**Kick-off: three-wire digital steering servo for a 1:12 truck**

The maker of a 1:12 radio-controlled truck needs a steering servo for its assembly line and as a spare. We supply it complete with lead and plug, but without arm or mounting screws. Plan for 200,000 a year. Factory cost should stay under US$4.50.

**Performance**
- At 6 V: 0.235 N·m at stall and 0.14 s per 60°. It must also run on 4.8 V.
- It holds a steady 0.5 kg pull on the truck's 15 mm steering arm. At stall the shaft's tip also takes 16 N sideways.
- Pulses of 1 to 2 ms steer 45° each way, and 0.5 to 2.5 ms steer 90°. A wrong pulse or a forced wheel must not turn it out of its measured range.
- Free play at the shaft, with the drive held: 1° at most.
- The receiver can spare 1.5 A, also during reversals.

**Fit**
- The body drops through an opening 32 × 16 mm in a plate. Four 3 mm screws hold it on a 36 × 7.6 mm pattern. There is 22 mm of depth below the mounting face, and 45 mm of length above it.
- The output axis stands 7.8 mm from the pattern's middle, toward one end. The truck's arm needs a 25-tooth, 5 mm spline from 12.3 to 15.6 mm above the mounting face, with an M2.5 screw. The arm sweeps 12 mm above that face.
- The receiver is 450 mm of lead away. It takes the usual three-way servo plug: 0.64 mm square pins at 2.54 mm, supply in the middle.
- Mass without the lead: 22 g at most.

**Surroundings**

Dust, grit and damp grass, but no immersion. A tug on the lead must not reach the electrical joints.

We have our own moulding, stamping, turning, die-casting, gear-cutting, circuit-board and cable lines. Regular suppliers cover powder metal, forging, rubber, springs, magnets, motors, bearings, heat treatment and plating.

## Design

Positions are in mm from the middle of the underside: x toward the output end, z up.

**From the steering arm back to the motor**

1. **Load cases.** At stall the arm pushes 0.235 / 0.015 = 15.7 N, so full torque and 16 N across the shaft's tip act together. The steady pull is 0.5 × 9.81 × 0.015 = 0.074 N·m; I rate the drive at 0.08. The speed asks for 71 rpm.

2. **A brushed N20 motor, geared 208:1.** The bought can is Ø12, 10 across its flats and 15 long. It gives 15,000 rpm free and 1.8 mN·m at stall.
   - Torque: 1.8 × 208 × 0.9⁴ × 0.96 = 236 mN·m, with 90% a stage and 4% lost in lead and bridge.
   - Speed: 15,000 / 208 = 72 rpm, or 433°/s.
   - Current: 6 V / 11 Ω = 0.55 A at stall and about twice that on reversing. The steady load takes about 0.2 A and heats the winding by 0.2² × 11 = 0.44 W.

   A brushless motor would have no brushes to wear, but needs a three-phase bridge and rotor sensing. The cost limit speaks against it.

**Fitting 208:1 into a 14.5 mm wide body**

3. **The motor stands upright.** Laid flat, it would need a crown gear, whose mesh depends on axial shimming. Upright, all shafts are parallel. A deck at z 17.0 to 17.8 separates the gears from the motor and position sensor, and the circuit board lies under the sensor.

4. **Four spur stages on two pins.** With ten teeth of module 0.35 on the last pinion, and at least eight of module 0.25 on the others, three stages don't fit. At the 16 mm limit the inside is 14.2 wide, which holds the last stage to about 4:1. The other two must then give 7.2:1 each. Even with an eight-tooth pinion of module 0.25, that is a 58-tooth wheel, 14.5 across its pitch circle.

   | Stage | Teeth | Module | Wheel face |
   |---|---|---|---|
   | 1 | 8:33 | 0.3 | 1.0 |
   | 2 | 10:41 | 0.25 | 1.2 |
   | 3 | 10:41 | 0.25 | 1.2 |
   | 4 | 10:30 | 0.35 | 2.4 |

   Gears 1 and 3 share the middle pin, and gear 2 runs on a far pin, so the train folds back over the motor. The far pin stands on a hood over the motor pinion. Pinions are shifted out by 0.4 module for thicker roots and wheels in by as much, which keeps the centres near standard.

5. **Steel teeth, moulded from powder.** The last mesh carries 0.235 / 0.00525 = 45 N. Over 2.4 × 0.35 mm², with a form factor near 0.25, that is about 210 MPa at the root. Acetal would break. I use hardened 42CrMo4. A hob can't cut the compound gears' pinions, because each stands against a much larger wheel; metal injection moulding forms both at once. The motor pinion carries only 1.8 / 1.2 = 1.5 N, so it is brass, cut from hobbed rod.

**Holding the shaft at its price**

6. **Two oiled bronze bushes.** Ball bearings would run with less play, but cost decides for bushes. The upper one, 5 × 8 × 2, sits in the gear cover. The lower one, 3 × 6 × 2, sits inside the output wheel on a spigot of the middle case. Tooth load and tip load together put about 65 N on the lower bush: 65 / (6 × 1.5) = 7 MPa. The nylon spigot sees 65 × 1.05 / 2.5 = 27 MPa in bending. The middle pin, Ø1.2 and about 10 between its supports, takes 45 + 17 = 62 N from gear 3's two meshes: roughly 100 N·mm / 0.17 mm³ = 590 MPa, which bearing steel of 60 HRC carries, as it yields only near 1,800 MPa.
   - Plays of 0.02 on every bearing, and 0.01 in the cover's pin seats, would let the output turn 0.8°, or 1.4° with the teeth. So two fits are paired by size to 0.006: the output gear on the lower bush, and gear 3 on its pin. The seats are reamed to 0.004. The upper bush keeps 0.02, as it stands 4 above the last mesh and hardly turns the output.
   - At the output wheel's 5.25 pitch radius, 0.006 is 0.07°. Gear 3 counts 1.34 times, since its two meshes lie on opposite sides. The output's bushes then give 0.08°, gear 3 0.09°, gears 1 and 2 together 0.07° and the seats 0.06°: 0.3° in all.

**Knowing the angle, and stopping in time**

7. **A potentiometer under the output shaft.** A magnetic sensor wouldn't wear, but costs more. The potentiometer's flatted shaft passes through the hollow spigot into a nylon fork in the output gear. The fork's lips stand 0.82 apart and the flats measure 0.9, so this joint has no backlash.

8. **Stops at ±100°.** They lie 10° beyond the commands and 10° inside the potentiometer's 220° track. A lug on the output wheel meets them inside the cover's boss. At stall it presses with 0.235 / 0.00465 = 51 N on 1.6 mm², 32 MPa.

**Keeping grit out and the mass down**

9. **Three mouldings in PA6-GF30.** Walls and floors alone hold about 3 cm³. Aluminium, at twice the density, would add 4 g, with 22 g allowed for the whole servo. The seams lie at z 5.3 and 19.5; the upper one is level with the mounting face, so the ears belong to the gear cover. Stepped lips, 0.5 high, make a crooked path for dust. Four 1.4 × 23 screws clamp the stack and form two diameters of full thread in the gear cover.

10. **Board and lead.** Tongues locate the board. A foam pad, squeezed from 2.0 to 1.4, holds it on its seat. The lead is 26 AWG and over 500 long; it loses about 0.08 V at stall. A grommet moulded onto it takes a tug on its inner flange.

**Making**

- Case pieces: straight-pull injection moulds. The middle case is cored from both sides of its deck. The cover's two pin seats are reamed in one jig.
- Compound gears: metal injection moulded, reamed and hardened. Gear 3's bore is then lapped and sorted by size.
- Output gear: moulded likewise, tapped and hardened; both journals are ground in one holding.
- Bushes: pressed, sintered, sized and oiled; the lower ones are sorted by size.
- Motor pinion: hobbed rod, drilled and parted.
- Fork: injection moulded. Grommet: TPU moulded onto the ribbon.
- Board: two-layer FR4, placed and reflowed. Pad: die-cut foam.
- Bought: motor, potentiometer, two ground pins, screws, plug housing and contacts.

**Assembly and service**

1. Press both pins into the middle case.
2. Press the pinion onto the motor. At Ø3.18 it passes the deck's Ø4.04 bore, so the motor goes in from below. Add the potentiometer, set to its centre.
3. Grease and fit gears 1, 2 and 3, then press on the lower bush, which overhangs gear 3. Gear 3 is paired with the middle pin, and the bush with its output gear.
4. Press the fork into the output gear and push the gear on, with the potentiometer backed.
5. Press the upper bush into the gear cover and lower the cover.
6. Fit the board, with the lead already soldered. Solder the potentiometer's pins and the motor's two wires from below, then store centre and gain.
7. Seat the grommet, stick on the pad, and fit the bottom cover and screws.
8. Latch the contacts into the plug, then test.

For service, four screws release both covers. The pins slip out of the gear cover, and the output gear lifts off. The lower bush must be drawn off its spigot before gear 3 and the gears under it come out.

**Check against the brief**

| Target | Verdict |
|---|---|
| 0.235 N·m, 0.14 s per 60° | To be tested; calculated 0.236 N·m and 0.139 s running free, so there is no real margin. Drag of 1% of the motor's stall torque already misses the speed, so a stronger winding must be chosen; the 1.5 A leaves room for one |
| Running on 4.8 V | To be tested |
| Steady 0.5 kg; 16 N at stall | To be tested; the spigot's 27 MPa compares with about 100 for damp PA6-GF30, but its sharp root, creep and heat are still to be worked out |
| 45° and 90° by pulse | Travel is there; the controller's program is still to be written and tested |
| Stays in measured range | Met for steady stall torque: stops at ±100° in a ±110° track, pressed with 32 MPa of the plastic's 100 or so. Running into a stop at speed and blows to a wheel are to be tested |
| Free play 1° | To be tested; calculated about 0.92° at nominal centres. Only 0.01 more at the last mesh adds 0.08° and reaches the limit, so a tolerance for that centre has to be set. The teeth give 0.62°, bearing play 0.3°. Closer meshes could bind with moulded centres, so the bearing fits are close instead, with parts paired by size; whether these still turn freely, and what play is left, is to be tested |
| 1.5 A | Met: 1.1 A |
| Opening 32 × 16 | Met: 30.5 over the grommet, 14.5 wide, with the lead and that end put through first |
| Depth 22, length 45 | Met: 19.5 and 40.4 |
| Screw pattern, spline, plug | Met in size: 36 × 7.6 with the axis 7.8 from its middle; 25 teeth on Ø5 from 12.3 to 15.6, M2.5; three ways at 2.54, supply in the middle. The spline's tooth form is assumed and must be asked of the buyer, so the arm's fit is to be tested |
| Arm's sweep at 12 | Met only at nominal sizes, and thinly: the cover ends at 11.8, and the shaft's end play can take 0.1 of the 0.2 left. The height tolerances of cover, tower, lower bush and output gear are yet to be added up against the other 0.1 |
| 450 mm lead | Met: over 500 |
| 22 g | To be weighed; 17 g is the figure of its class, not a sum of its parts |
| Dust and damp | To be tested; there are no gaskets, and only grease at the shaft. Whether it needs a shaft seal and a coated board is to be settled before release |
| Tug on the lead | To be tested |
| US$4.50 | Not costed; served by the brushed motor, potentiometer, bushes and straight-pull moulds, while pairing two fits by size adds to it. Whether that pairing keeps pace with 200,000 a year is also to be worked out |

The first mesh is the most delicate. The deck's two holes for it are held to a position zone of 0.1, and gear 1's bore to 0.04. Gear 1 has only 0.43 of steel between bore and pinion root.

design.py (build123d, millimetres) builds the pieces and their assembly, and ends with product, the parts list, where each made piece names the folder of its shop programs. Its other words: bodies: what moves as one, the first standing still; joins: how the copies of a body hold; joints: a tree, each at 0 in the pose drawn; stops: copies that meet at the end of a range; couples: gears, screws, belts and cables; cables: drawn only; order: each copy with the way it comes from, and how far; show: about six seconds of the product at work; part_of: the larger machine; yearly: how many are made in a year; spec: the ratings, loads, sizes and flows of such a product; drives: what moves each axis; tools: tool points with their payload; tolerances: datums, sizes and fits that matter, by piece. Part 1 of 2:

FILE: design.py
"""Three-wire digital steering servo, 17 g class: 0.235 N m and 0.14 s per 60 degrees at 6 V."""

import math
from typing import NamedTuple

from build123d import *


# ---- Case
CASE_L, CASE_W, CASE_R = 29.0, 14.5, 0.8
LOWER_SEAM, UPPER_SEAM, TOP_Z = 5.3, 19.5, 28.0
DRAFT, TRAY_DRAFT, BOSS_DRAFT = 0.5, 2.0, 1.0
EDGE_R, EAR_EDGE_R, TRAY_EDGE_R, BLEND_R = 0.25, 0.15, 0.4, 0.3
WALL, ROOF, RIB = 0.9, 1.0, 1.0
LIP_H, LIP_LAND, LIP_PLAY, LIP_LEAD_IN = 0.5, 0.45, 0.06, 0.15  # stepped dust lips at both seams, the lead-in on lip and recess
LEAD_IN, BORE_LEAD_IN, INSIDE_R = 0.3, 0.2, 0.3
SEAT_PLAY, BEAD_CRUSH = 0.1, 0.05  # a side: motor and potentiometer are a push fit between beads
BEAD_R, BEAD_L, BEAD_RAMP = 0.4, 3.0, 1.0
SHOULDER_Z, SHOULDER_END_X = 26.0, 1.5
PLATFORM_X, PLATFORM_W, PLATFORM_R = -11.7, 12.0, 0.6
PLATFORM_NOSE, PLATFORM_FLANK = 1.3, 0.65
LABEL_X, LABEL_L, LABEL_W, LABEL_DEPTH = -7.4, 6.8, 10.7, 0.2
OUTPUT_X = 7.8
BOSS_D, LOBE_D, BOSS_TOP = 12.4, 5.4, 31.1
RING_D, RING_H, SHAFT_HOLE_D = 7.8, 0.2, 5.2
EAR_SPAN, EAR_T, EAR_R = 40.4, 2.1, 1.1
MOUNT_L, MOUNT_W, MOUNT_D, MOUNT_SLOT = 36.0, 7.6, 3.5, 2.0
GUSSET_L, GUSSET_H = 4.3, 1.7
RELIEF, RELIEF_DEPTH, RELIEF_R = 3.4, 1.2, 1.6
SCREW_X, SCREW_Y = 12.8, 5.55
SCREW_HEAD_D, SCREW_HEAD_H = 2.7, 1.16
SCREW_D, SCREW_L = 1.4, 23.0  # two diameters of full thread in the gear cover
SCREW_CLEAR_D, SCREW_PILOT_D, SCREW_POST_D = 1.6, 1.1, 3.1


# ---- Gear train, 208:1: a brass pinion, then sintered and hardened steel
# Teeth, both pins and all thrust faces are greased and both bushes oiled; neither is drawn
class Stage(NamedTuple):
    module: float
    pinion: int
    wheel: int
    z: float  # underside of the wheel
    face: float  # width of the wheel
    addendum: float  # of the pinion in modules, topped for a tip land
    thinning: float  # of the wheel's teeth in modules: most where the output feels it least

    @property
    def ratio(self):
        return self.wheel / self.pinion

    @property
    def centres(self):
        return self.module * (self.pinion + self.wheel) / 2 + CENTRE_PLAY

    @property
    def top(self):
        return self.z + self.face

    @property
    def wheel_r(self):
        return self.module * (self.wheel / 2 + ADDENDUM - SHIFT)


PRESSURE_ANGLE, SHIFT, ADDENDUM, DEDENDUM, THINNING = 20.0, 0.4, 1.0, 1.25, 0.03  # in modules, THINNING of the pinions
CENTRE_PLAY, END_PLAY, GEAR_ROOM = 0.02, 0.1, 0.2  # END_PLAY at each thrust face
STAGE_1 = Stage(0.3, 8, 33, 18.0, 1.0, 0.9, 0.12)  # motor to gear 1
STAGE_2 = Stage(0.25, 10, 41, 21.3, 1.2, 0.95, 0.12)  # gear 1 to gear 2
STAGE_3 = Stage(0.25, 10, 41, 22.9, 1.2, 0.95, 0.1)  # gear 2 to gear 3
STAGE_4 = Stage(0.35, 10, 30, 24.4, 2.4, 0.95, 0.03)  # gear 3 to output
RATIO = STAGE_1.ratio * STAGE_2.ratio * STAGE_3.ratio * STAGE_4.ratio
MIDDLE_X = OUTPUT_X - STAGE_4.centres
FAR_X = MIDDLE_X - STAGE_3.centres
MOTOR_X = MIDDLE_X - STAGE_1.centres
PINION_OVER = 0.15  # a pinion stands past its wheel
WEB_IN_D, WEB_OUT_D, WEB_T = 4.8, 8.0, 0.6  # the wheels are cored to a web
MIDDLE_PIN_D, MIDDLE_PIN_L, MIDDLE_PIN_Z = 1.2, 14.0, 15.2
FAR_PIN_D, FAR_PIN_L, FAR_PIN_Z = 1.0, 6.2, 19.9
PIN_KNURL, PIN_RIDGES, MIDDLE_KNURL_L, FAR_KNURL_L = 0.1, 8, 2.4, 1.2  # the knurl stands over the diameter
PIN_SEAT_PLAY, GEAR_PLAY, REAM_STOCK, PIN_BOSS_D = 0.004, 0.02, 0.2, 3.0  # seats and bores are reamed
PAIRED_PLAY = 0.006  # gear 3 on its pin and the output gear on the lower bush, which are paired by size
SEAT_OVER, REAM_RUN_OUT = 0.2, 0.8  # reamed past the pin's end, and cored further still
DECK_UNDER, DECK_TOP = 17.0, 17.8
HOOD_D, HOOD_UNDER = 5.9, 19.4  # carries the far pin over the motor pinion
TOWER_D, SPIGOT_D, SPIGOT_H, SPIGOT_PRESS, TOWER_BORE_D = 5.2, 3.0, 1.9, 0.06, 1.7  # the spigot carries the lower bush
TOWER_TOP = STAGE_4.z - END_PLAY
TOWER_RIB_TOP, TOWER_RIB_R = 23.5, 5.4
RUNNING_PLAY, UNIT_PLAY = 0.06, 0.05  # across and along, inside the bought units

# ---- Output shaft: taken as a 25T mini servo spline, 5 mm, with an M2.5 hole for the saver's screw
SPLINE_TEETH, SPLINE_D, SPLINE_ROOT_D, SPLINE_Z, TIP_Z, TIP_CHAMFER = 25, 5.0, 4.5, 31.8, 35.1, 0.4
HORN_THREAD_D, HORN_MOUTH_D = 2.5, 2.8
HORN_CORE_D, HORN_THREAD_L, HORN_HOLE_L = 2.05, 4.0, 4.6
# Both journals are ground steel on oiled bronze, the upper H7/f7 and the lower paired by size: the tip shakes 0.05, and with the rotor held the output has 0.9 degrees of lash.
JOURNAL_D, LOWER_JOURNAL_D, JOURNAL_PLAY, THRUST_D = SPLINE_D, 6.0, 0.02, 7.6
BUSH_D, BUSH_H, BUSH_LAND = 8.0, 2.0, 0.3
BUSH_RIDGES, BUSH_ROOT_D, BUSH_PRESS = 24, 7.8, 0.09  # the upper bush's knurl bites into its seat
BUSH_SEAT_D = BUSH_D - BUSH_PRESS
TRAVEL, OVERTRAVEL = 90.0, 10.0  # commanded each way, and on from there to the stops
LUG_ANGLE, STOP_ANGLE, LUG_IN_R, LUG_OUT_R = 24.0, 36.0, 4.1, 5.2  # at stall the lug presses a stop with 51 N on 1.6 mm2
SOCKET_L, SOCKET_W, SOCKET_R = 2.9, 2.2, 0.2  # for the key to the potentiometer
KEY_H, KEY_BACK, KEY_PRESS = 2.6, 1.0, 0.06  # pressed in over its whole height, so that the socket backs its cheeks
KEY_SLOT, KEY_LIP, KEY_RAMP, KEY_PINCH = 1.3, 0.3, 0.2, 0.08  # the potentiometer's flats crush the two narrow lips to size
KEY_ROOM = 0.5  # its tips end inside the socket, which leaves room for the gate's vestige
JOURNAL_H = TOWER_TOP + BUSH_H + END_PLAY - STAGE_4.z
KEY_TOP = STAGE_4.z + JOURNAL_H + KEY_ROOM + KEY_H
BUSH_Z = BOSS_TOP + RING_H - WALL - BUSH_H
TRACK_TOP = BUSH_Z + LEAD_IN
LUG_TOP = TRACK_TOP - GEAR_ROOM
CEILING_Z = TOP_Z - ROOF

# ---- Motor: N20 can, brushed, 6 V
MOTOR_D, MOTOR_FLATS, MOTOR_L, MOTOR_SHAFT_D, MOTOR_SHAFT_L = 12.0, 10.0, 15.0, 1.0, 2.1
MOTOR_NOSE_D, MOTOR_NOSE_H, MOTOR_TAIL_D, MOTOR_TAIL_H = 4.0, 0.7, 5.0, 0.8
MOTOR_TAG_Y, MOTOR_TAG_L, MOTOR_TAG_H, TAG_T = 3.8, 1.4, 0.75, 0.3
ARMATURE_D, ARMATURE_L, AIR_GAP = 7.6, 9.5, 0.25
NOSE_PLAY = 0.04  # in the deck, which sets the first mesh
DECK_ZONE, BORE_ZONE = 0.1, 0.04  # position tolerances of the deck's two holes for that mesh, and of gear 1's bore
MOTOR_RIB_Z, MOTOR_POST_X = 8.0, 3.6  # lower end of the pocket's ribs, and the posts behind the end cap
PINION_L, PINION_BORE_D = 1.2, 0.95  # as drilled, for the shaft's knurl
VOLTS, MOTOR_RPM, MOTOR_STALL, MOTOR_OHMS = 6, 15000, 1.8, 11.0  # free speed, and mN m at stall
MOTOR_BACK_Z = DECK_UNDER - MOTOR_L

# ---- Potentiometer: 9 mm square, 5 kohm, with a pilot round its flatted shaft and three pins that reach the board
POT_W, POT_H, POT_CORNER, POT_Z = 9.0, 5.0, 1.3, 15.8  # POT_Z: its front face
POT_PILOT_D, POT_PILOT_H, POT_PILOT_PLAY = 3.0, 1.2, 0.03  # centres it under the spigot
POT_SHAFT_D, POT_FLATS, POT_FLAT_Z, POT_SHAFT_TOP = 1.4, 0.9, 25.6, 28.1
POT_PIN_X, POT_PIN_PITCH, POT_PIN_W, POT_PIN_L = -3.9, 2.0, 0.6, 6.4
POT_RIB_PITCH, POT_RIB_Z = 3.6, 11.5

# ---- Control board: parts toward the potentiometer, solder and test pads toward the bottom cover
BOARD_X0, BOARD_X1, BOARD_W, BOARD_T, BOARD_LEDGE, BOARD_PLAY = 0.0, 12.4, 12.2, 0.8, 0.6, 0.15
NOTCH_X, NOTCH_Y, NOTCH_W = OUTPUT_X - POT_RIB_PITCH / 2, 5.5, 1.0  # two notches locate it on tongues of the middle case
TONGUE_W, TONGUE_L, TONGUE_H, TONGUE_TIP = 0.8, 1.1, 1.7, 0.5
LEDGE_X = (2.0, OUTPUT_X + POT_RIB_PITCH / 2)
POT_HOLE_D, LEAD_HOLE_D, LEAD_HOLE_X, LEAD_HOLE_PITCH = 0.9, 0.7, 9.5, 1.9
MOTOR_PAD_X, MOTOR_PAD_Y = 3.9, 4.6
PAD_L, PAD_W, PAD_T, PAD_R, PAD_X = 3.6, 7.0, 2.0, 0.5, 6.8  # foam on the board's bare side, drawn at its free thickness
PAD_SQUEEZE, PAD_RIB, PAD_RIB_PITCH = 0.6, 0.8, 2.0  # two ribs press it by 30%, and so hold the board on its seat
BOARD_TOP = LOWER_SEAM + LIP_H
BOARD_UNDER = BOARD_TOP - BOARD_T

# ---- Lead, grommet and JR-type plug: three sockets at 2.54 for 0.64 square pins
CORE_D = 1.25
CORE_WEB, MOTOR_WIRE_D = 0.6, 0.7
NECK_W, NECK_H, NECK_R, FLANGE, FLANGE_T, GROOVE_W, SLEEVE_L = 5.2, 2.6, 0.5, 0.5, 0.8, 1.1, 0.6
NECK_SQUEEZE = 0.4  # the neck is this much over its notch
LEAD_Z = LOWER_SEAM - NECK_H / 2
GROMMET_X = CASE_L / 2 - WALL / 2 - 0.05
PLUG_L, PLUG_W, PLUG_T, PLUG_GRIP_L, PLUG_GRIP_T, PLUG_KEY = 13.0, 7.8, 2.5, 5.0, 2.9, 0.4
PLUG_PITCH, WINDOW_X, WINDOW_L, WINDOW_W = 2.54, 4.2, 1.4, 1.5
CAVITY, PLUG_FRONT, CONTACT_L, CONTACT_T = 1.7, 0.7, 11.0, 0.2
PLUG_AT, PLUG_TURN = (36.3, 52.3), -54.0
LEAD_TWIST, LEAD_SPREAD = 13.0, 9.0
RIBBON_Z = 1.5 * CORE_D + 0.1
LEAD_RISE = [(19.8, 1.1, 4.7), (22.1, 5.5, 6), (22.2, 12, 6.2), (21.6, 19, 6.2), (22, 25, 6.1), (23.7, 30, 5.1), (27, 34, 3.1)]  # over the coil
LEAD_COIL = [  # four turns standing on edge: x, y and the lift off the floor
    (29.4, 38.5, 0), (28.6, 43.2, 0), (25, 48, 0), (17.7, 51.4, 0), (10.3, 51.2, 0), (4.2, 47.8, 0), (2.2, 42.6, 0), (3.6, 36.8, 0), (7.1, 32.2, 0), (14, 27.2, 0), (21, 25.2, 0), (27.5, 27, 0), (31, 32, 0),
    (31.8, 38, 0), (30.5, 43.9, 0), (26.5, 49.4, 0), (19.2, 53, 0), (10.4, 52.9, 0), (2.6, 48.6, 0), (-0.4, 42.2, 0), (0.9, 36.1, 0), (4.8, 31, 0), (12, 25.8, 0), (21, 23, 0), (29, 24.8, 0), (33.8, 31, 0),
    (35, 39, 0), (33.6, 46, 0.2), (29.4, 51.8, 0.2), (21.7, 55.6, 0), (11.7, 55.2, 0), (1, 49.4, 0), (-2.7, 42, 0), (-1.7, 35.2, 0), (1.8, 30.2, 0), (9.5, 24.2, 0), (20, 20.6, 0), (31, 22.4, 0), (38, 30, 0.3),
    (39.6, 39.6, 0.8), (37.6, 46, 1), (34.6, 50.4, 0.8), (29.6, 54.8, 0.2), (21.6, 57.6, 0), (11.6, 57, 0), (-0.8, 50.2, 0), (-5.1, 42, 0), (-4.4, 34.8, 0), (-1.4, 28.9, 0), (1.4, 25.2, 0), (8, 17.8, 0), (15.3, 10, 0), (19, 5, 0),
    (24, 2.2, 0), (31.9, 2.2, 0), (39, 4.9, 0), (45.7, 10.1, 0), (50.4, 16.8, 0), (52.4, 25.2, 0.2), (51, 33.6, 0.7), (47.4, 38.4, 1.5)]

STALL_TORQUE, RATED_TORQUE = 0.235, 0.08  # N m at the output
SPEED = round(MOTOR_RPM * 360 / 60 / RATIO)  # degrees a second
BOTTOM = (Align.CENTER, Align.CENTER, Align.MIN)


# ---- Sketches that several pieces share
def level(z):
    return Plane.XY.offset(z)


def polar(r, degrees):
    return r * math.cos(math.radians(degrees)), r * math.sin(math.radians(degrees))


def lean(height, degrees=DRAFT):
    """How far a drafted wall moves in over that height."""
    return height * math.tan(math.radians(degrees))


def screw_places():
    return [(i * SCREW_X, j * SCREW_Y) for i in (-1, 1) for j in (-1, 1)]


def case_outline(inset=0.0):
    with BuildSketch() as outline:
        RectangleRounded(CASE_L - 2 * inset, CASE_W - 2 * inset, max(CASE_R - inset, 0.3))
    return outline.sketch


def room_outline(inset):
    """The inside of the case, less the four screw posts."""
    with BuildSketch() as outline:
        Rectangle(CASE_L - 2 * inset, CASE_W - 2 * inset)
        with Locations(screw_places()):
            Circle(SCREW_POST_D / 2, mode=Mode.SUBTRACT)
    return outline.sketch


def room(inset, mouth, floor, degrees):
    """A drafted room from its mouth to its floor, with rounded inside corners."""
    way = 1 if floor > mouth else -1
    with BuildPart() as hollow:
        with BuildSketch(level(mouth)):
            add(room_outline(inset))
        extrude(amount=floor - mouth)
        draft(hollow.faces().sort_by(Axis.Z)[1:-1], level(mouth), way * degrees)
        fillet(hollow.faces().sort_by(Axis.Z)[::way][-1].edges(), INSIDE_R)
    return hollow.part


def sector(inner, outer, start, end):
    with BuildSketch() as outline:
        with BuildLine():
            near = CenterArc((0, 0), inner, start, end - start)
            far = CenterArc((0, 0), outer, start, end - start)
            Line(near @ 0, far @ 0)
            Line(near @ 1, far @ 1)
        make_face()
    return outline.sketch


def double_d(diameter, flats):
    with BuildSketch() as outline:
        Circle(diameter / 2)
        Rectangle(flats, 2 * diameter, mode=Mode.INTERSECT)
    return outline.sketch


def knurl_outline(crest, root, ridges):
    """A straight knurl with narrow crests."""
    step = 360 / ridges
    with BuildSketch() as outline:
        Polygon([polar(d / 2, step * (k + part)) for k in range(ridges) for d, part in ((crest, -0.1), (crest, 0.1), (root, 0.35), (root, 0.65))], align=None)
    return outline.sketch


def involute_teeth(module, teeth, shift, addendum, thinning, aim):
    """A spur gear's outline, with a tooth pointing at aim."""
    alpha, step = math.radians(PRESSURE_ANGLE), 360 / teeth
    pitch_r = module * teeth / 2
    base_r, tip_r, root_r = pitch_r * math.cos(alpha), pitch_r + module * (addendum + shift), pitch_r - module * (DEDENDUM - shift)
    foot_r = root_r + 0.15 * module
    start_r = max(base_r, foot_r)

    def half(r):
        roll = math.acos(min(base_r / r, 1))
        return math.degrees((math.pi / 2 + 2 * shift * math.tan(alpha) - thinning) / teeth + math.tan(alpha) - alpha - math.tan(roll) + roll)

    flank = (start_r, start_r + 0.45 * (tip_r - start_r), tip_r)
    with BuildSketch() as outline:
        with BuildLine():
            for middle in (aim + k * step for k in range(teeth)):
                for side in (-1, 1):
                    ThreePointArc([polar(r, middle + side * half(r)) for r in flank])
                    if start_r > foot_r:
                        Line(polar(foot_r, middle + side * half(start_r)), polar(start_r, middle + side * half(start_r)))
                CenterArc((0, 0), tip_r, middle - half(tip_r), 2 * half(tip_r))
                ThreePointArc(polar(foot_r, middle + half(start_r)), polar(root_r, middle + step / 2), polar(foot_r, middle + step - half(start_r)))
        make_face()
    return outline.sketch


def pinion_outline(stage, toward):
    return involute_teeth(stage.module, stage.pinion, SHIFT, stage.addendum, THINNING, toward)


def wheel_outline(stage, toward):
    return involute_teeth(stage.module, stage.wheel, -SHIFT, ADDENDUM, stage.thinning, toward + 180 / stage.wheel)


def bore_lead_in(x, y, z, diameter, size, way):
    """The cone that chamfers a bore's mouth at z; the bore runs on from there up (way 1) or down (-1)."""
    return Solid.make_cone(diameter / 2 + size, diameter / 2, size, Plane((x, y, z), z_dir=(0, 0, way)))


def lip_recess(seam):
    """The recess above a seam that takes the lip of the piece below, with its lead-in."""
    with BuildPart() as recess:
        for z, inset in ((seam, LIP_LAND - LIP_LEAD_IN), (seam + LIP_LEAD_IN, LIP_LAND), (seam + LIP_H, LIP_LAND)):
            with BuildSketch(level(z)):
                add(case_outline(inset))
        loft(ruled=True)
    return recess.part


# ---- Case
def shouldered_box(outline, drop):
    """The gear cover's box, whose top falls toward the label end."""
    with BuildPart() as box:
        with BuildSketch(level(UPPER_SEAM)):
            add(outline)
        extrude(amount=TOP_Z - drop - UPPER_SEAM, taper=DRAFT)
        with BuildSketch(Plane.XZ):
            Polygon((-CASE_L / 2, SHOULDER_Z - drop), (SHOULDER_END_X, TOP_Z - drop), (-CASE_L / 2, TOP_Z - drop), align=None)
        extrude(amount=CASE_W, both=True, mode=Mode.SUBTRACT)
        if not drop:
            slope, flat = box.faces().filter_by(lambda face: face.normal_at().Z > 0.9)
            fillet([edge for edge in slope.edges() + flat.edges() if abs(edge.center().X - SHOULDER_END_X) > END_PLAY], EDGE_R)
    return box.part


def label_platform(inset, drop):
    """The bevelled platform between the shoulders; it runs on under the boss."""
    with BuildPart() as platform:
        for z, nose, flank in ((SHOULDER_Z, PLATFORM_NOSE - inset, PLATFORM_FLANK), (TOP_Z, 0, 0)):
            front = PLATFORM_X - nose + inset
            with BuildSketch(level(z - drop)):
                with Locations(((front + OUTPUT_X) / 2, 0)):
                    RectangleRounded(OUTPUT_X - front, PLATFORM_W + 2 * flank - 2 * inset, PLATFORM_R)
        loft(ruled=True)
        if not drop:
            fillet(platform.edges().group_by(Axis.Z)[-1], EDGE_R)
    return platform.part


def ears():
    """One plate for both ears, each with two mounting holes that open toward its tip."""
    with BuildPart() as plate:
        with BuildSketch(level(UPPER_SEAM)):
            RectangleRounded(EAR_SPAN, CASE_W, EAR_R)
        extrude(amount=EAR_T, taper=DRAFT)
        with BuildSketch(level(UPPER_SEAM)):
            with GridLocations(MOUNT_L, MOUNT_W, 2, 2):
                Circle(MOUNT_D / 2)
            with GridLocations(EAR_SPAN, MOUNT_W, 2, 2):
                Rectangle(EAR_SPAN - MOUNT_L, MOUNT_SLOT)
        extrude(amount=EAR_T, mode=Mode.SUBTRACT)
        fillet([edge for edge in plate.edges() if abs(abs(abs(edge.center().Y) - MOUNT_W / 2) - MOUNT_SLOT / 2) < 1e-3 and edge.bounding_box().size.Z > EAR_T / 2], EDGE_R)
        fillet(plate.edges().group_by(Axis.Z)[-1], EAR_EDGE_R)
    return plate.part


def gussets():
    """A rib over each ear."""
    ear_top, root = UPPER_SEAM + EAR_T, CASE_L / 2 - WALL / 4
    with BuildPart() as ribs:
        with BuildSketch(Plane.XZ):
            Polygon((root, ear_top - ROOF), (CASE_L / 2 + GUSSET_L, ear_top - ROOF), (CASE_L / 2 + GUSSET_L, ear_top), (root, ear_top + GUSSET_H), align=None)
        extrude(amount=RIB / 2, both=True)
        fillet(ribs.edges().sort_by(SortBy.LENGTH)[-2:], EAR_EDGE_R)
        mirror(about=Plane.YZ)
    return ribs.part


def ear_blend():
    """The round between an ear and the end wall."""
    wall_x, ear_top = CASE_L / 2 - lean(EAR_T + BLEND_R), UPPER_SEAM + EAR_T
    with BuildPart() as blend:
        with BuildSketch(Plane.XZ):
            with Locations((wall_x + BLEND_R, ear_top + BLEND_R)):
                Rectangle(2 * BLEND_R, 2 * BLEND_R, align=Align.MAX)
                Circle(BLEND_R, mode=Mode.SUBTRACT)
        extrude(amount=CASE_W / 2 - CASE_R, both=True)
    return blend.part


def boss():
    """The boss over the output and the lobe over the middle pin, blended into each other and into the deck, and the ring round the shaft."""
    with BuildPart() as top:
        for x, diameter, seam in ((OUTPUT_X, BOSS_D, 180), (MIDDLE_X, LOBE_D, 0)):
            with Locations((x, 0, TOP_Z)):
                Cone(diameter / 2, diameter / 2 - lean(BOSS_TOP - TOP_Z, BOSS_DRAFT), BOSS_TOP - TOP_Z, align=BOTTOM, rotation=(0, 0, seam))
        fillet([edge for edge in top.edges() if edge.bounding_box().size.Z > ROOF and abs(edge.center().Y) > WALL], BLEND_R)
        fillet(top.edges().group_by(Axis.Z)[-1], EDGE_R)
        with Locations((OUTPUT_X, 0, TOP_Z)):
            Box(CASE_L, CASE_L, ROOF, align=(Align.CENTER, Align.CENTER, Align.MAX))
        fillet(top.faces().filter_by(Plane.XY).sort_by(Axis.Z)[1].inner_wires()[0].edges(), EAR_EDGE_R)
        split(bisect_by=level(TOP_Z))
        with Locations((OUTPUT_X, 0, BOSS_TOP)):
            Cylinder(RING_D / 2, RING_H, align=BOTTOM)
        fillet(top.edges().group_by(Axis.Z)[-1], RING_H / 2)
    return top.part


def pin_seats():
    """In the gear cover: x, reamed diameter, and the heights of the mouth and of the reamed length's end."""
    return [(FAR_X, FAR_PIN_D + PIN_SEAT_PLAY, STAGE_3.top + 2 * PINION_OVER + END_PLAY, FAR_PIN_Z + FAR_PIN_L + SEAT_OVER),
            (MIDDLE_X, MIDDLE_PIN_D + PIN_SEAT_PLAY, CEILING_Z, MIDDLE_PIN_Z + MIDDLE_PIN_L + SEAT_OVER)]


def cored(reamed):
    """The stock drill size at which a hole is cored for its reamer."""
    return round(reamed - REAM_STOCK, 1)


def make_gear_cover():
    with BuildPart() as cover:
        add([shouldered_box(case_outline(), 0), label_platform(0, 0), ears()])
        add(gussets())
        add([ear_blend(), mirror(ear_blend(), Plane.YZ, mode=Mode.PRIVATE)])
        add(boss())
        with BuildSketch(level(TOP_Z)):
            with Locations((LABEL_X, 0)):
                RectangleRounded(LABEL_L, LABEL_W, LEAD_IN)
        extrude(amount=-LABEL_DEPTH, mode=Mode.SUBTRACT)
        # gear room and the recess for the lip
        add([shouldered_box(room_outline(WALL), ROOF), label_platform(WALL, ROOF)], mode=Mode.SUBTRACT)
        add(lip_recess(UPPER_SEAM), mode=Mode.SUBTRACT)
        # the lug's track and the bush's seat inside the boss
        with Locations((OUTPUT_X, 0, CEILING_Z)):
            Cylinder(BOSS_D / 2 - WALL, TRACK_TOP - CEILING_Z, align=BOTTOM, mode=Mode.SUBTRACT)
        with Locations((OUTPUT_X, 0, BUSH_Z)):
            Cylinder(BUSH_SEAT_D / 2, BUSH_H, align=BOTTOM, mode=Mode.SUBTRACT)
            Cylinder(SHAFT_HOLE_D / 2, TIP_Z - BUSH_Z, align=BOTTOM, mode=Mode.SUBTRACT)
        add(bore_lead_in(OUTPUT_X, 0, TRACK_TOP, BUSH_SEAT_D, LEAD_IN, 1), mode=Mode.SUBTRACT)
        # the two stops, past the ends of the commanded travel
        with BuildSketch(level(CEILING_Z)):
            with Locations((OUTPUT_X, 0)):
                stop = TRAVEL + OVERTRAVEL + LUG_ANGLE / 2
                for start in (stop, -stop - STOP_ANGLE):
                    add(sector((BUSH_D + END_PLAY) / 2, (BOSS_D - WALL) / 2, start, start + STOP_ANGLE))
        extrude(amount=TRACK_TOP + LEAD_IN - CEILING_Z)
        # seats of the two gear pins, slip fits so that the cover lifts off
        with BuildSketch(level(CEILING_Z)):
            with Locations((FAR_X, 0)):
                Circle(PIN_BOSS_D / 2)
        extrude(amount=pin_seats()[0][2] - CEILING_Z, taper=BOSS_DRAFT)
        for x, seat, mouth, end in pin_seats():
            with Locations((x, 0, mouth)):
                Cylinder(seat / 2, end - mouth, align=BOTTOM, mode=Mode.SUBTRACT)
                Cylinder(cored(seat) / 2, end + REAM_RUN_OUT - mouth, align=BOTTOM, mode=Mode.SUBTRACT)
            add(bore_lead_in(x, 0, mouth, seat, LEAD_IN, 1), mode=Mode.SUBTRACT)
        # pilot holes of the case screws, cored up to the roof
        for x, y in screw_places():
            with Locations((x, y, UPPER_SEAM)):
                Cylinder(SCREW_PILOT_D / 2, (TOP_Z if x > 0 else SHOULDER_Z) - WALL - UPPER_SEAM, align=BOTTOM, mode=Mode.SUBTRACT)
            add(bore_lead_in(x, y, UPPER_SEAM + LIP_H, SCREW_PILOT_D, LEAD_IN, 1), mode=Mode.SUBTRACT)
    return cover.part


def tower_ribs():
    """Three ribs that carry the output's side load from the tower into the walls."""
    with BuildPart() as ribs:
        with BuildSketch(level(DECK_TOP)):
            Rectangle(RIB, CASE_W - 1.5 * WALL)
            Rectangle((CASE_L - 1.5 * WALL) / 2 - OUTPUT_X, RIB, align=(Align.MIN, Align.CENTER))
        extrude(amount=TOWER_RIB_TOP - DECK_TOP, taper=DRAFT)
        with BuildSketch(Plane.XZ):
            Polygon((TOWER_RIB_R, UPPER_SEAM), (CASE_W, UPPER_SEAM), (CASE_W, TOP_Z), (SPIGOT_D / 2, TOP_Z), (SPIGOT_D / 2, TOWER_RIB_TOP + ROOF), align=None)
        revolve(axis=Axis.Z, mode=Mode.SUBTRACT)
    return ribs.part


def pocket_rib(width, length, end):
    """A rib that hangs from the deck to the height end: its face, with a lead-in, looks toward -x and its back joins a wall."""
    with BuildPart() as rib:
        with BuildSketch(level(DECK_UNDER)):
            Rectangle(length, width, align=(Align.MIN, Align.CENTER))
        extrude(amount=end - DECK_UNDER, taper=DRAFT)
        chamfer(rib.edges().group_by(Axis.Z)[0].sort_by(Axis.X)[0], LEAD_IN)
    return rib.part


def crush_bead(seat):
    """A bead that stands BEAD_CRUSH past x = 0 toward -x and grips for BEAD_L below the seat, with a ramp under it."""
    with BuildPart() as bead:
        with Locations((BEAD_R - BEAD_CRUSH, 0, seat - BEAD_L)):
            Cylinder(BEAD_R, DECK_UNDER - seat + BEAD_L, align=BOTTOM)
            Cone(BEAD_R / 4, BEAD_R, BEAD_RAMP, align=(Align.CENTER, Align.CENTER, Align.MAX))
    return bead.part


def board_tongue():
    """Stands down from the board's seat through a notch, and is tapered to find it."""
    with BuildPart() as tongue:
        for drop, inset in ((-LEAD_IN, 0), (TONGUE_H - TONGUE_TIP, 0), (TONGUE_H, LEAD_IN)):
            with BuildSketch(level(BOARD_TOP - drop)):
                SlotOverall(TONGUE_L - 2 * inset, TONGUE_W - 2 * inset, rotation=90)
        loft(ruled=True)
    return tongue.part


def make_middle_case():
    with BuildPart() as case:
        with BuildSketch(level(LOWER_SEAM)):
            add(case_outline())
        extrude(amount=UPPER_SEAM - LOWER_SEAM, taper=DRAFT)
        # lip above, and the two rooms with the gear deck between them
        with BuildSketch(level(UPPER_SEAM)):
            add(case_outline(LIP_LAND + LIP_PLAY))
        extrude(amount=LIP_H)
        chamfer(case.edges().group_by(Axis.Z)[-1], LIP_LEAD_IN)
        add(room(WALL + lean(DECK_UNDER - LOWER_SEAM), UPPER_SEAM + LIP_H, DECK_TOP, DRAFT), mode=Mode.SUBTRACT)
        add(room(WALL, LOWER_SEAM, DECK_UNDER, DRAFT), mode=Mode.SUBTRACT)
        # recess for the lower lip, but for a bridge that presses on the grommet
        add(lip_recess(LOWER_SEAM), mode=Mode.SUBTRACT)
        with Locations((CASE_L / 2 - WALL, 0, LOWER_SEAM)):
            Box(WALL - LIP_PLAY, NECK_W - 2 * END_PLAY, LIP_H, align=(Align.MIN, Align.CENTER, Align.MIN))
        # motor pocket: two ribs on one flat, and on the other a cross wall that also seats the board
        end_wall, side_wall = (CASE_L - WALL) / 2, (CASE_W - WALL) / 2
        flat = MOTOR_FLATS / 2 + SEAT_PLAY
        with Locations((MOTOR_X + flat, 0)):
            add(pocket_rib(2 * side_wall, RIB, BOARD_TOP))
        with Locations(Location((MOTOR_X - flat, 0), 180)), GridLocations(0, POT_RIB_PITCH, 1, 2):
            add(pocket_rib(RIB, end_wall + MOTOR_X - flat, MOTOR_RIB_Z))
        with Locations((MOTOR_X, 0)):
            with PolarLocations(MOTOR_FLATS / 2, 2), GridLocations(0, POT_RIB_PITCH, 1, 2):
                add(crush_bead(DECK_UNDER))
            with PolarLocations(MOTOR_D / 2, 2, start_angle=90):
                add(crush_bead(DECK_UNDER))
        # potentiometer pocket: a seat round its pilot, and four ribs that clock it and run on down to seat the board
        side = POT_W / 2 + SEAT_PLAY
        with Locations((OUTPUT_X, 0, DECK_UNDER)):
            Cylinder(TOWER_D / 2, DECK_UNDER - POT_Z, align=(Align.CENTER, Align.CENTER, Align.MAX))
        with Locations((OUTPUT_X, 0)):
            with PolarLocations(side, 2, start_angle=90), GridLocations(0, POT_RIB_PITCH, 1, 2):
                add(pocket_rib(RIB, side_wall - side, BOARD_TOP))
            with PolarLocations(POT_W / 2, 2, start_angle=90), GridLocations(0, POT_RIB_PITCH, 1, 2):
                add(crush_bead(POT_Z))
            with PolarLocations(POT_W / 2, 2):
                add(crush_bead(POT_Z))
        with Locations((OUTPUT_X + side, 0)):
            add(pocket_rib(RIB, end_wall - OUTPUT_X - side, POT_RIB_Z))
        with Locations(Location((OUTPUT_X - side, 0), 180)):
            add(pocket_rib(RIB, OUTPUT_X - side - MOTOR_X - flat - RIB / 2, POT_RIB_Z))
        with Locations((NOTCH_X, 0)), GridLocations(0, 2 * NOTCH_Y + TONGUE_L - TONGUE_W, 1, 2):
            add(board_tongue())
        # boss round the middle pin's foot
        with BuildSketch(level(DECK_UNDER)):
            with Locations((MIDDLE_X, 0)):
                Circle(PIN_BOSS_D / 2)
            with Locations((MOTOR_X + flat + RIB / 2, 0)):
                Rectangle(PIN_BOSS_D, PIN_BOSS_D, align=(Align.MAX, Align.CENTER), mode=Mode.SUBTRACT)
        extrude(amount=MIDDLE_PIN_Z - ROOF - DECK_UNDER, taper=DRAFT)
        # hood over the motor pinion, open toward gear 1
        hood_top = STAGE_2.z - END_PLAY
        with BuildSketch(level(DECK_TOP)):
            with Locations((MOTOR_X, 0)):
                Circle(HOOD_D / 2)
            with Locations((MIDDLE_X, 0)):
                Circle(STAGE_1.wheel_r + GEAR_ROOM, mode=Mode.SUBTRACT)
        extrude(amount=hood_top - PINION_OVER - DECK_TOP)
        with Locations((FAR_X, 0, hood_top - PINION_OVER)):
            Cylinder(MIDDLE_X - FAR_X - STAGE_1.wheel_r - GEAR_ROOM - END_PLAY / 2, PINION_OVER, align=BOTTOM)
        with Locations((MOTOR_X, 0, DECK_UNDER)):
            Cylinder((MOTOR_NOSE_D + NOSE_PLAY) / 2, HOOD_UNDER - DECK_UNDER, align=BOTTOM, mode=Mode.SUBTRACT)
        add(bore_lead_in(MOTOR_X, 0, DECK_UNDER, MOTOR_NOSE_D + NOSE_PLAY, BORE_LEAD_IN, 1), mode=Mode.SUBTRACT)
        # thrust face under gear 1, and the holes that the pins' knurls bite into
        with Locations((MIDDLE_X, 0, DECK_TOP)):
            Cylinder(PIN_BOSS_D / 2, STAGE_1.z - END_PLAY - DECK_TOP, align=BOTTOM)
        for x, pin, floor, mouth in ((MIDDLE_X, MIDDLE_PIN_D, MIDDLE_PIN_Z, STAGE_1.z - END_PLAY), (FAR_X, FAR_PIN_D, FAR_PIN_Z, hood_top)):
            with Locations((x, 0, floor)):
                Cylinder(pin / 2, mouth - floor, align=BOTTOM, mode=Mode.SUBTRACT)
            add(bore_lead_in(x, 0, mouth, pin, BORE_LEAD_IN, -1), mode=Mode.SUBTRACT)
        # ribbed tower and spigot under the output gear, cut back for gear 3
        with BuildSketch(level(DECK_TOP)):
            with Locations((OUTPUT_X, 0)):
                Circle(TOWER_D / 2)
            with Locations((MIDDLE_X, 0)):
                Circle(STAGE_3.wheel_r + GEAR_ROOM - END_PLAY / 2, mode=Mode.SUBTRACT)
        extrude(amount=TOWER_TOP - DECK_TOP, taper=DRAFT)
        with Locations((OUTPUT_X, 0)):
            add(tower_ribs())
        with Locations((OUTPUT_X, 0, TOWER_TOP)):
            Cylinder((SPIGOT_D + SPIGOT_PRESS) / 2, SPIGOT_H, align=BOTTOM)
        chamfer(case.edges().group_by(Axis.Z)[-1], LEAD_IN)
        # one core pin forms the bore of the potentiometer's pilot and the way for its shaft
        pilot, depth = POT_PILOT_D + POT_PILOT_PLAY, TOWER_TOP + SPIGOT_H - POT_Z
        with Locations((OUTPUT_X, 0, POT_Z)):
            Cylinder(pilot / 2, POT_PILOT_H + END_PLAY, align=BOTTOM, mode=Mode.SUBTRACT)
            Cone(TOWER_BORE_D / 2 + lean(depth), TOWER_BORE_D / 2, depth, align=BOTTOM, mode=Mode.SUBTRACT)
        add(bore_lead_in(OUTPUT_X, 0, POT_Z, pilot, LEAD_IN, 1), mode=Mode.SUBTRACT)
        add(bore_lead_in(OUTPUT_X, 0, POT_Z + POT_PILOT_H + END_PLAY, TOWER_BORE_D, LEAD_IN, 1), mode=Mode.SUBTRACT)
        # screw channels
        with Locations(screw_places()):
            Cylinder(SCREW_CLEAR_D / 2, TOP_Z, align=BOTTOM, mode=Mode.SUBTRACT)
        add([bore_lead_in(x, y, LOWER_SEAM + LIP_H, SCREW_CLEAR_D, LEAD_IN, 1) for x, y in screw_places()], mode=Mode.SUBTRACT)
    return case.part


def make_bottom_cover():
    with BuildPart() as tray:
        with BuildSketch(level(LOWER_SEAM)):
            add(case_outline())
        extrude(amount=-LOWER_SEAM)
        draft(tray.faces().sort_by(Axis.Z)[1:-1], level(LOWER_SEAM), -TRAY_DRAFT)
        fillet(tray.edges().group_by(Axis.Z)[0], TRAY_EDGE_R)
        # lip and room
        with BuildSketch(level(LOWER_SEAM)):
            add(case_outline(LIP_LAND + LIP_PLAY))
        extrude(amount=LIP_H)
        chamfer(tray.edges().group_by(Axis.Z)[-1], LIP_LEAD_IN)
        add(room(WALL, BOARD_TOP, WALL, TRAY_DRAFT), mode=Mode.SUBTRACT)
        # corner reliefs for the screw heads, each under a step inside
        with BuildSketch(level(WALL)):
            with GridLocations(CASE_L, CASE_W, 2, 2):
                RectangleRounded(2 * (RELIEF + WALL), 2 * (RELIEF + WALL), RELIEF_R + WALL)
            add(case_outline(WALL / 2), mode=Mode.INTERSECT)
        extrude(amount=RELIEF_DEPTH)
        with BuildSketch():
            with GridLocations(CASE_L, CASE_W, 2, 2):
                RectangleRounded(2 * RELIEF, 2 * RELIEF, RELIEF_R)
        extrude(amount=RELIEF_DEPTH, mode=Mode.SUBTRACT)
        with Locations(screw_places()):
            Cylinder(SCREW_CLEAR_D / 2, BOARD_TOP, align=BOTTOM, mode=Mode.SUBTRACT)
        add([bore_lead_in(x, y, RELIEF_DEPTH, SCREW_CLEAR_D, LEAD_IN / 2, 1) for x, y in screw_places()], mode=Mode.SUBTRACT)
        # ledges that back the board, ribs that press its pad, and posts that back the motor
        inside, ledge = (CASE_W - WALL) / 2 - LIP_PLAY, BOARD_W / 2 - BOARD_LEDGE
        with BuildSketch(level(WALL)):
            with Locations([(x, 0) for x in LEDGE_X]), GridLocations(0, inside + ledge, 1, 2):
                Rectangle(RIB, inside - ledge)
        extrude(amount=BOARD_UNDER - END_PLAY - WALL, taper=DRAFT)
        with BuildSketch(level(WALL)):
            with Locations((PAD_X, 0)), GridLocations(PAD_RIB_PITCH, 0, 2, 1):
                SlotOverall(PAD_W - PAD_R, PAD_RIB, rotation=90)
        extrude(amount=BOARD_UNDER - PAD_T + PAD_SQUEEZE - WALL, taper=DRAFT)
        with BuildSketch(level(WALL)):
            with Locations((MOTOR_X, 0)), GridLocations(2 * MOTOR_POST_X, 0, 2, 1):
                SlotOverall(MOTOR_TAIL_D, PAD_RIB, rotation=90)
        extrude(amount=MOTOR_BACK_Z - END_PLAY - WALL, taper=DRAFT)
        # notch for the grommet, flared toward its mouth
        with BuildSketch(Plane.YZ.offset(GROMMET_X)):
            with Locations((0, LOWER_SEAM)):
                RectangleRounded(NECK_W, 2 * NECK_H, NECK_R)
            Polygon(*[(j * (NECK_W / 2 + flare), z) for j, flare, z in ((1, 0, LOWER_SEAM - LIP_H), (1, 2 * LEAD_IN, BOARD_TOP), (-1, 2 * LEAD_IN, BOARD_TOP), (-1, 0, LOWER_SEAM - LIP_H))], align=None)
        extrude(amount=WALL, both=True, mode=Mode.SUBTRACT)
    return tray.part


# ---- Gears, each standing on z = 0
def compound_gear(driven, toward_driver, driving, toward_wheel, top, pin, play=GEAR_PLAY):
    """The cored wheel of one stage with the pinion of the next above it, and a thrust collar that ends at top."""
    hub_r = driving.module * (driving.pinion / 2 - DEDENDUM + SHIFT) - END_PLAY / 2
    with BuildPart() as gear:
        with BuildSketch():
            add(wheel_outline(driven, toward_driver))
        extrude(amount=driven.face)
        with BuildSketch(level(WEB_T)):
            Circle(WEB_OUT_D / 2)
            Circle(WEB_IN_D / 2, mode=Mode.SUBTRACT)
        extrude(amount=driven.face, mode=Mode.SUBTRACT)
        with BuildSketch(level(driven.face)):
            add(pinion_outline(driving, toward_wheel))
        extrude(amount=top - END_PLAY - driven.top)
        Cylinder(hub_r, top - driven.z, align=BOTTOM)
        Cylinder((pin + play) / 2, top - driven.z, align=BOTTOM, mode=Mode.SUBTRACT)
        add(bore_lead_in(0, 0, 0, pin + play, BORE_LEAD_IN, 1), mode=Mode.SUBTRACT)
    return gear.part


def make_first_gear():
    return compound_gear(STAGE_1, 180, STAGE_2, 180, STAGE_3.z - END_PLAY, MIDDLE_PIN_D)


def make_second_gear():
    return compound_gear(STAGE_2, 0, STAGE_3, 0, STAGE_3.top + 2 * PINION_OVER, FAR_PIN_D)


def make_third_gear():
    return compound_gear(STAGE_3, 180, STAGE_4, 0, CEILING_Z - END_PLAY, MIDDLE_PIN_D, PAIRED_PLAY)


def make_motor_pinion():
    with BuildPart() as pinion:
        with BuildSketch():
            add(pinion_outline(STAGE_1, 0))
            Circle(PINION_BORE_D / 2, mode=Mode.SUBTRACT)
        extrude(amount=PINION_L)
        add(bore_lead_in(0, 0, 0, PINION_BORE_D, BORE_LEAD_IN, 1), mode=Mode.SUBTRACT)
    return pinion.part


def make_output_gear(stock=0.0):
    """stock: what is left on both journals for grinding."""
    height, step = TIP_Z - STAGE_4.z, 360 / SPLINE_TEETH
    shaft_r, groove_r = (JOURNAL_D - JOURNAL_PLAY) / 2 + stock, SPLINE_D / 2 + END_PLAY
    with BuildPart() as gear:
        # splined shaft with a chamfered tip
        with BuildSketch(Plane.XZ):
            Polygon((0, 0), (shaft_r, 0), (shaft_r, height - TIP_CHAMFER + stock), (shaft_r - TIP_CHAMFER + stock, height), (0, height), align=None)
        revolve(axis=Axis.Z)
        with BuildSketch(level(SPLINE_Z - STAGE_4.z)):
            with PolarLocations(0, SPLINE_TEETH, start_angle=step / 2):
                Polygon(polar(SPLINE_ROOT_D / 2, -step / 10), polar(groove_r, -step * 0.46), polar(groove_r, step * 0.46), polar(SPLINE_ROOT_D / 2, step / 10), align=None)
        extrude(amount=TIP_Z - SPLINE_Z, mode=Mode.SUBTRACT)
        with Locations((0, 0, height)):
            Hole(HORN_THREAD_D / 2, HORN_THREAD_L)
            Hole(HORN_CORE_D / 2, HORN_HOLE_L)
        add(bore_lead_in(0, 0, height, HORN_THREAD_D, (HORN_MOUTH_D - HORN_THREAD_D) / 2, -1), mode=Mode.SUBTRACT)
        # wheel, thrust shoulder and stop lug
        with BuildSketch():
            add(wheel_outline(STAGE_4, 180))
        extrude(amount=STAGE_4.face)
        Cylinder(THRUST_D / 2, BUSH_Z - END_PLAY - STAGE_4.z, align=BOTTOM)
        Cylinder((JOURNAL_D + END_PLAY) / 2, LUG_TOP - STAGE_4.z, align=BOTTOM)  # the grinding ends here, clear of the lug
        with BuildSketch():
            add(sector(LUG_IN_R, LUG_OUT_R, -LUG_ANGLE / 2, LUG_ANGLE / 2))
        extrude(amount=LUG_TOP - STAGE_4.z)
        with BuildSketch():
            add(sector(JOURNAL_D / 2, LUG_IN_R, -LUG_ANGLE / 2, LUG_ANGLE / 2))
        extrude(amount=BUSH_Z - 2 * GEAR_ROOM - STAGE_4.z)
        # bore for the lower bush and the socket for the key
        Cylinder(LOWER_JOURNAL_D / 2 - stock, JOURNAL_H, align=BOTTOM, mode=Mode.SUBTRACT)
        add(bore_lead_in(0, 0, 0, LOWER_JOURNAL_D - 2 * stock, BORE_LEAD_IN + stock, 1), mode=Mode.SUBTRACT)
        with BuildSketch(level(JOURNAL_H)):
            RectangleRounded(SOCKET_L, SOCKET_W, SOCKET_R)
        extrude(amount=KEY_TOP - STAGE_4.z - JOURNAL_H, mode=Mode.SUBTRACT)
        chamfer(gear.faces().filter_by(Plane.XY).sort_by(Axis.Z)[1].inner_wires()[0].edges(), LEAD_IN)
    return gear.part


def make_feedback_key():
    """A nylon fork on its back. Its greased lips grip the potentiometer's flats without lash, and slide on them along and across the shaft."""
    slot, lip, lip_top = KEY_SLOT / 2, (POT_FLATS - KEY_PINCH) / 2, KEY_H - LEAD_IN
    with BuildPart() as key:
        with BuildSketch():
            RectangleRounded(SOCKET_L + KEY_PRESS, SOCKET_W + KEY_PRESS, 2 * SOCKET_R)
        extrude(amount=KEY_H)
        chamfer(key.edges().group_by(Axis.Z)[0], BORE_LEAD_IN)
        with BuildSketch(Plane.XZ) as gap:
            Polygon((0, KEY_BACK), (slot, KEY_BACK), (slot, lip_top - KEY_LIP - KEY_RAMP), (lip, lip_top - KEY_LIP),
                    (lip, lip_top), (lip + LEAD_IN, KEY_H), (0, KEY_H), align=None)
            mirror(gap.sketch_local, Plane.YZ)
        extrude(amount=SOCKET_W, both=True, mode=Mode.SUBTRACT)
    return key.part


def make_output_bush():
    """Oiled bronze, 5 x 8, knurled by its die; the lead-in ends in a land, so that the punch has no feather edge."""
    step, land_r = LEAD_IN / 2, BUSH_D / 2 - BUSH_LAND
    with BuildPart() as bush:
        with BuildSketch():
            add(knurl_outline(BUSH_D, BUSH_ROOT_D, BUSH_RIDGES))
        extrude(amount=BUSH_H - step)
        with Locations((0, 0, BUSH_H - step)):
            Cone(land_r, land_r - step, step, align=BOTTOM)
        Cylinder(JOURNAL_D / 2, BUSH_H, align=BOTTOM, mode=Mode.SUBTRACT)
        add(bore_lead_in(0, 0, 0, JOURNAL_D, LEAD_IN, 1), mode=Mode.SUBTRACT)
    return bush.part


def make_lower_bush():
    """Oiled bronze, 3 x 6: it sits on the spigot, and the output gear runs on its outside and its top."""
    with BuildPart() as bush:
        Cylinder((LOWER_JOURNAL_D - PAIRED_PLAY) / 2, BUSH_H, align=BOTTOM)
        chamfer(bush.edges().group_by(Axis.Z)[-1], BORE_LEAD_IN)
        Cylinder(SPIGOT_D / 2, BUSH_H, align=BOTTOM, mode=Mode.SUBTRACT)
    return bush.part


# ---- Electrics
def pot_holes():
    return [(OUTPUT_X + POT_PIN_X, k * POT_PIN_PITCH) for k in (1, 0, -1)]


def lead_holes():
    return [(LEAD_HOLE_X, k * LEAD_HOLE_PITCH) for k in (1, 0, -1)]


def motor_pads():
    return [(MOTOR_PAD_X, k * MOTOR_PAD_Y) for k in (-1, 1)]


def make_control_board():
    with BuildPart() as board:
        with BuildSketch():
            with Locations(((BOARD_X0 + BOARD_X1) / 2, 0)):
                Rectangle(BOARD_X1 - BOARD_X0, BOARD_W)
            with Locations(screw_places()):
                Circle(SCREW_POST_D / 2 + BOARD_PLAY, mode=Mode.SUBTRACT)
            with Locations((NOTCH_X, 0)), GridLocations(0, BOARD_W, 1, 2):
                SlotCenterToCenter(BOARD_W - 2 * NOTCH_Y, NOTCH_W, rotation=90, mode=Mode.SUBTRACT)
            with Locations(pot_holes()):
                Circle(POT_HOLE_D / 2, mode=Mode.SUBTRACT)
            with Locations(lead_holes()):
                Circle(LEAD_HOLE_D / 2, mode=Mode.SUBTRACT)
        extrude(amount=BOARD_T)
    return board.part


def make_insulating_pad():
    with BuildPart() as pad:
        with BuildSketch():
            RectangleRounded(PAD_L, PAD_W, PAD_R)
        extrude(amount=PAD_T)
    return pad.part


def ribbon_section():
    with BuildSketch() as outline:
        with GridLocations(CORE_D, 0, 3, 1):
            Circle(CORE_D / 2)
        Rectangle(2 * CORE_D, CORE_WEB)
    return outline.sketch


def make_grommet():
    """Moulded onto the ribbon, to whose PVC it bonds: its inner flange takes a pull on the lead. Along x, about the middle of its groove."""
    with BuildPart() as grommet:
        with BuildSketch(Plane.YZ):
            RectangleRounded(NECK_W + NECK_SQUEEZE, NECK_H + NECK_SQUEEZE, NECK_R + NECK_SQUEEZE / 2)
        extrude(amount=GROOVE_W / 2, both=True)
        with BuildSketch(Plane.YZ.offset(GROOVE_W / 2), Plane.YZ.offset(-GROOVE_W / 2 - FLANGE_T)):
            RectangleRounded(NECK_W + 2 * FLANGE, NECK_H + 2 * FLANGE, NECK_R + FLANGE)
        extrude(amount=FLANGE_T)
        with BuildSketch(Plane.YZ.offset(GROOVE_W / 2 + FLANGE_T)):
            SlotOverall(NECK_W, NECK_H)
        extrude(amount=SLEEVE_L, taper=TRAY_DRAFT)
        with BuildSketch(Plane.YZ):
            add(ribbon_section())
        extrude(amount=NECK_W, both=True, mode=Mode.SUBTRACT)
    return grommet.part

# ---- Bought parts
def make_motor_can():
    """Front face at z = 0."""
    with BuildPart() as can:
        with BuildSketch():
            add(double_d(MOTOR_D, MOTOR_FLATS))
        extrude(amount=-MOTOR_L)
        chamfer(can.edges().group_by(Axis.Z)[-1], LEAD_IN)
        Cylinder(MOTOR_NOSE_D / 2, MOTOR_NOSE_H, align=BOTTOM)
        with Locations((0, 0, -MOTOR_L - MOTOR_TAIL_H)):
            Cylinder(MOTOR_TAIL_D / 2, MOTOR_TAIL_H, align=BOTTOM)
        with Locations((0, 0, -MOTOR_L - MOTOR_TAG_H)), GridLocations(0, 2 * MOTOR_TAG_Y, 1, 2):
            Box(MOTOR_TAG_L, TAG_T, MOTOR_TAG_H, align=BOTTOM)
        with Locations((0, 0, -MOTOR_L)):
            Cylinder((MOTOR_SHAFT_D + RUNNING_PLAY) / 2, MOTOR_L + MOTOR_NOSE_H, align=BOTTOM, mode=Mode.SUBTRACT)
        with Locations((0, 0, -MOTOR_L / 2)):
            Cylinder(ARMATURE_D / 2 + AIR_GAP, MOTOR_L - 2 * ROOF, mode=Mode.SUBTRACT)
    return can.part


def make_motor_rotor():
    with BuildPart() as rotor:
        with Locations((0, 0, UNIT_PLAY - MOTOR_L)):
            Cylinder(MOTOR_SHAFT_D / 2, MOTOR_L + MOTOR_SHAFT_L - UNIT_PLAY, align=BOTTOM)
        chamfer(rotor.edges().group_by(Axis.Z)[-1], LEAD_IN / 2)
        # grooves of the knurl for the pinion
        with BuildSketch(level(MOTOR_SHAFT_L - PINION_L)):
            with PolarLocations(MOTOR_SHAFT_D / 2, PIN_RIDGES):
                Rectangle(PIN_KNURL, PIN_KNURL, rotation=45)
        extrude(amount=PINION_L, mode=Mode.SUBTRACT)
        # three-pole armature and commutator
        with BuildSketch(level(-ROOF - UNIT_PLAY)):
            Circle(ARMATURE_D / 2)
            with PolarLocations(ARMATURE_D / 2, 3):
                Rectangle(ARMATURE_D / 2, MOTOR_SHAFT_D, mode=Mode.SUBTRACT)
        extrude(amount=-ARMATURE_L)
        with Locations((0, 0, ROOF + UNIT_PLAY - MOTOR_L)):
            Cylinder(MOTOR_SHAFT_D, MOTOR_L / 2, align=BOTTOM)
    return rotor.part


def make_potentiometer():
    """Front face at z = 0."""
    with BuildPart() as pot:
        with BuildSketch() as outline:
            Rectangle(POT_W, POT_W)
            chamfer(outline.vertices(), POT_CORNER)
        extrude(amount=-POT_H)
        chamfer(pot.edges().group_by(Axis.Z)[-1], LEAD_IN)
        Cylinder(POT_PILOT_D / 2, POT_PILOT_H, align=BOTTOM)
        chamfer(pot.edges().group_by(Axis.Z)[-1], BORE_LEAD_IN)
        with Locations((POT_PIN_X, 0, -POT_H - POT_PIN_L)), GridLocations(0, POT_PIN_PITCH, 1, 3):
            Box(TAG_T, POT_PIN_W, POT_PIN_L, align=BOTTOM)
        chamfer(pot.edges().group_by(Axis.Z)[0].filter_by(Axis.X), BORE_LEAD_IN)
        with Locations((0, 0, POT_PILOT_H)):
            Hole((POT_SHAFT_D + RUNNING_PLAY) / 2, POT_PILOT_H + POT_H - ROOF)
    return pot.part


def make_potentiometer_shaft():
    foot = ROOF + UNIT_PLAY - POT_H
    with BuildPart() as shaft:
        with Locations((0, 0, foot)):
            Cylinder(POT_SHAFT_D / 2, POT_SHAFT_TOP - POT_Z - foot, align=BOTTOM)
        chamfer(shaft.edges().group_by(Axis.Z)[-1], LEAD_IN)
        with BuildSketch(level(POT_FLAT_Z - POT_Z)):
            with GridLocations(POT_FLATS + POT_SHAFT_D, 0, 2, 1):
                Rectangle(POT_SHAFT_D, POT_SHAFT_D)
        extrude(amount=POT_SHAFT_TOP - POT_FLAT_Z, mode=Mode.SUBTRACT)
    return shaft.part


def gear_pin(diameter, length, knurl_length):
    """Hardened and ground, with a straight knurl on its lower end."""
    with BuildPart() as pin:
        Cylinder(diameter / 2, length, align=BOTTOM)
        chamfer(pin.edges().group_by(Axis.Z)[-1], LEAD_IN)
        chamfer(pin.edges().group_by(Axis.Z)[0], LEAD_IN / 2)
        with BuildSketch(level(BORE_LEAD_IN)):
            add(knurl_outline(diameter + PIN_KNURL, diameter - PIN_KNURL, PIN_RIDGES))
        extrude(amount=knurl_length - BORE_LEAD_IN)
    return pin.part


def make_middle_pin():
    return gear_pin(MIDDLE_PIN_D, MIDDLE_PIN_L, MIDDLE_KNURL_L)


def make_far_pin():
    return gear_pin(FAR_PIN_D, FAR_PIN_L, FAR_KNURL_L)


def make_case_screw():
    with BuildPart() as screw:
        Cylinder(SCREW_HEAD_D / 2, SCREW_HEAD_H, align=BOTTOM)
        fillet(screw.edges().group_by(Axis.Z)[-1], 0.4 * SCREW_D)
        with BuildSketch(Plane.XZ):
            Polygon((0, 0), (0, -SCREW_L), (0.1 * SCREW_D, -SCREW_L), (SCREW_D / 2, 0.8 * SCREW_D - SCREW_L), (SCREW_D / 2, 0), align=None)
        revolve(axis=Axis.Z)
        with BuildSketch(level(SCREW_HEAD_H)):
            with PolarLocations(0, 2, angular_range=180):
                Rectangle(SCREW_D, SCREW_D / 4)
        extrude(amount=-SCREW_HEAD_H / 2, mode=Mode.SUBTRACT)
    return screw.part


def make_plug_housing():
    """Mating face at x = 0, sockets stacked along z, latch windows toward -y."""
    with BuildPart() as plug:
        Box(PLUG_L, PLUG_T, PLUG_W, align=(Align.MIN, Align.CENTER, Align.CENTER))
        chamfer(plug.edges().filter_by(Axis.X).group_by(Axis.Y)[-1], PLUG_KEY)
        with Locations((PLUG_L, 0, 0)):
            Box(PLUG_GRIP_L, PLUG_GRIP_T, PLUG_W, align=(Align.MAX, Align.CENTER, Align.CENTER))
        with BuildSketch(Plane.YZ.offset(PLUG_FRONT)):
            with GridLocations(0, PLUG_PITCH, 1, 3):
                Rectangle(CAVITY, CAVITY)
        extrude(amount=PLUG_L, mode=Mode.SUBTRACT)
        with BuildSketch(Plane.YZ):
            with GridLocations(0, PLUG_PITCH, 1, 3):
                Rectangle(CAVITY - 2 * CONTACT_T, CAVITY - 2 * CONTACT_T)
        extrude(amount=PLUG_FRONT, taper=12, mode=Mode.SUBTRACT)
        with BuildSketch(Plane.XZ):
            with Locations((WINDOW_X, 0)), GridLocations(0, PLUG_PITCH, 1, 3):
                Rectangle(WINDOW_L, WINDOW_W)
        extrude(amount=PLUG_T, mode=Mode.SUBTRACT)
    return plug.part


def make_socket_contact():
    """A box socket with its latch, and the crimp barrel behind it."""
    side = CAVITY - UNIT_PLAY
    with BuildPart() as contact:
        with BuildSketch(Plane.YZ.offset(PLUG_FRONT)):
            Rectangle(side, side)
            Rectangle(side - 2 * CONTACT_T, side - 2 * CONTACT_T, mode=Mode.SUBTRACT)
        extrude(amount=CONTACT_L / 2)
        with BuildSketch(Plane.YZ.offset(PLUG_FRONT + CONTACT_L / 2)):
            Circle(side / 2 - UNIT_PLAY / 2)
            Circle(CORE_D / 2, mode=Mode.SUBTRACT)
        extrude(amount=CONTACT_L / 2)
        with BuildSketch():
            back = WINDOW_X + WINDOW_L / 2
            Polygon((back - WINDOW_L, -side / 2), (back, -side / 2 - LEAD_IN), (back, -side / 2), align=None)
        extrude(amount=WINDOW_W / 2 - CONTACT_T, both=True)
    return contact.part


# ---- Ways of the wires
PLUG_PLACE = Location((*PLUG_AT, PLUG_W / 2), PLUG_TURN)


def in_plug(x, z=0.0):
    return (PLUG_PLACE * Location((x, 0, z))).position


def station(point, way):
    return ["case", [round(v, 3) for v in point], [round(v, 3) for v in way]]
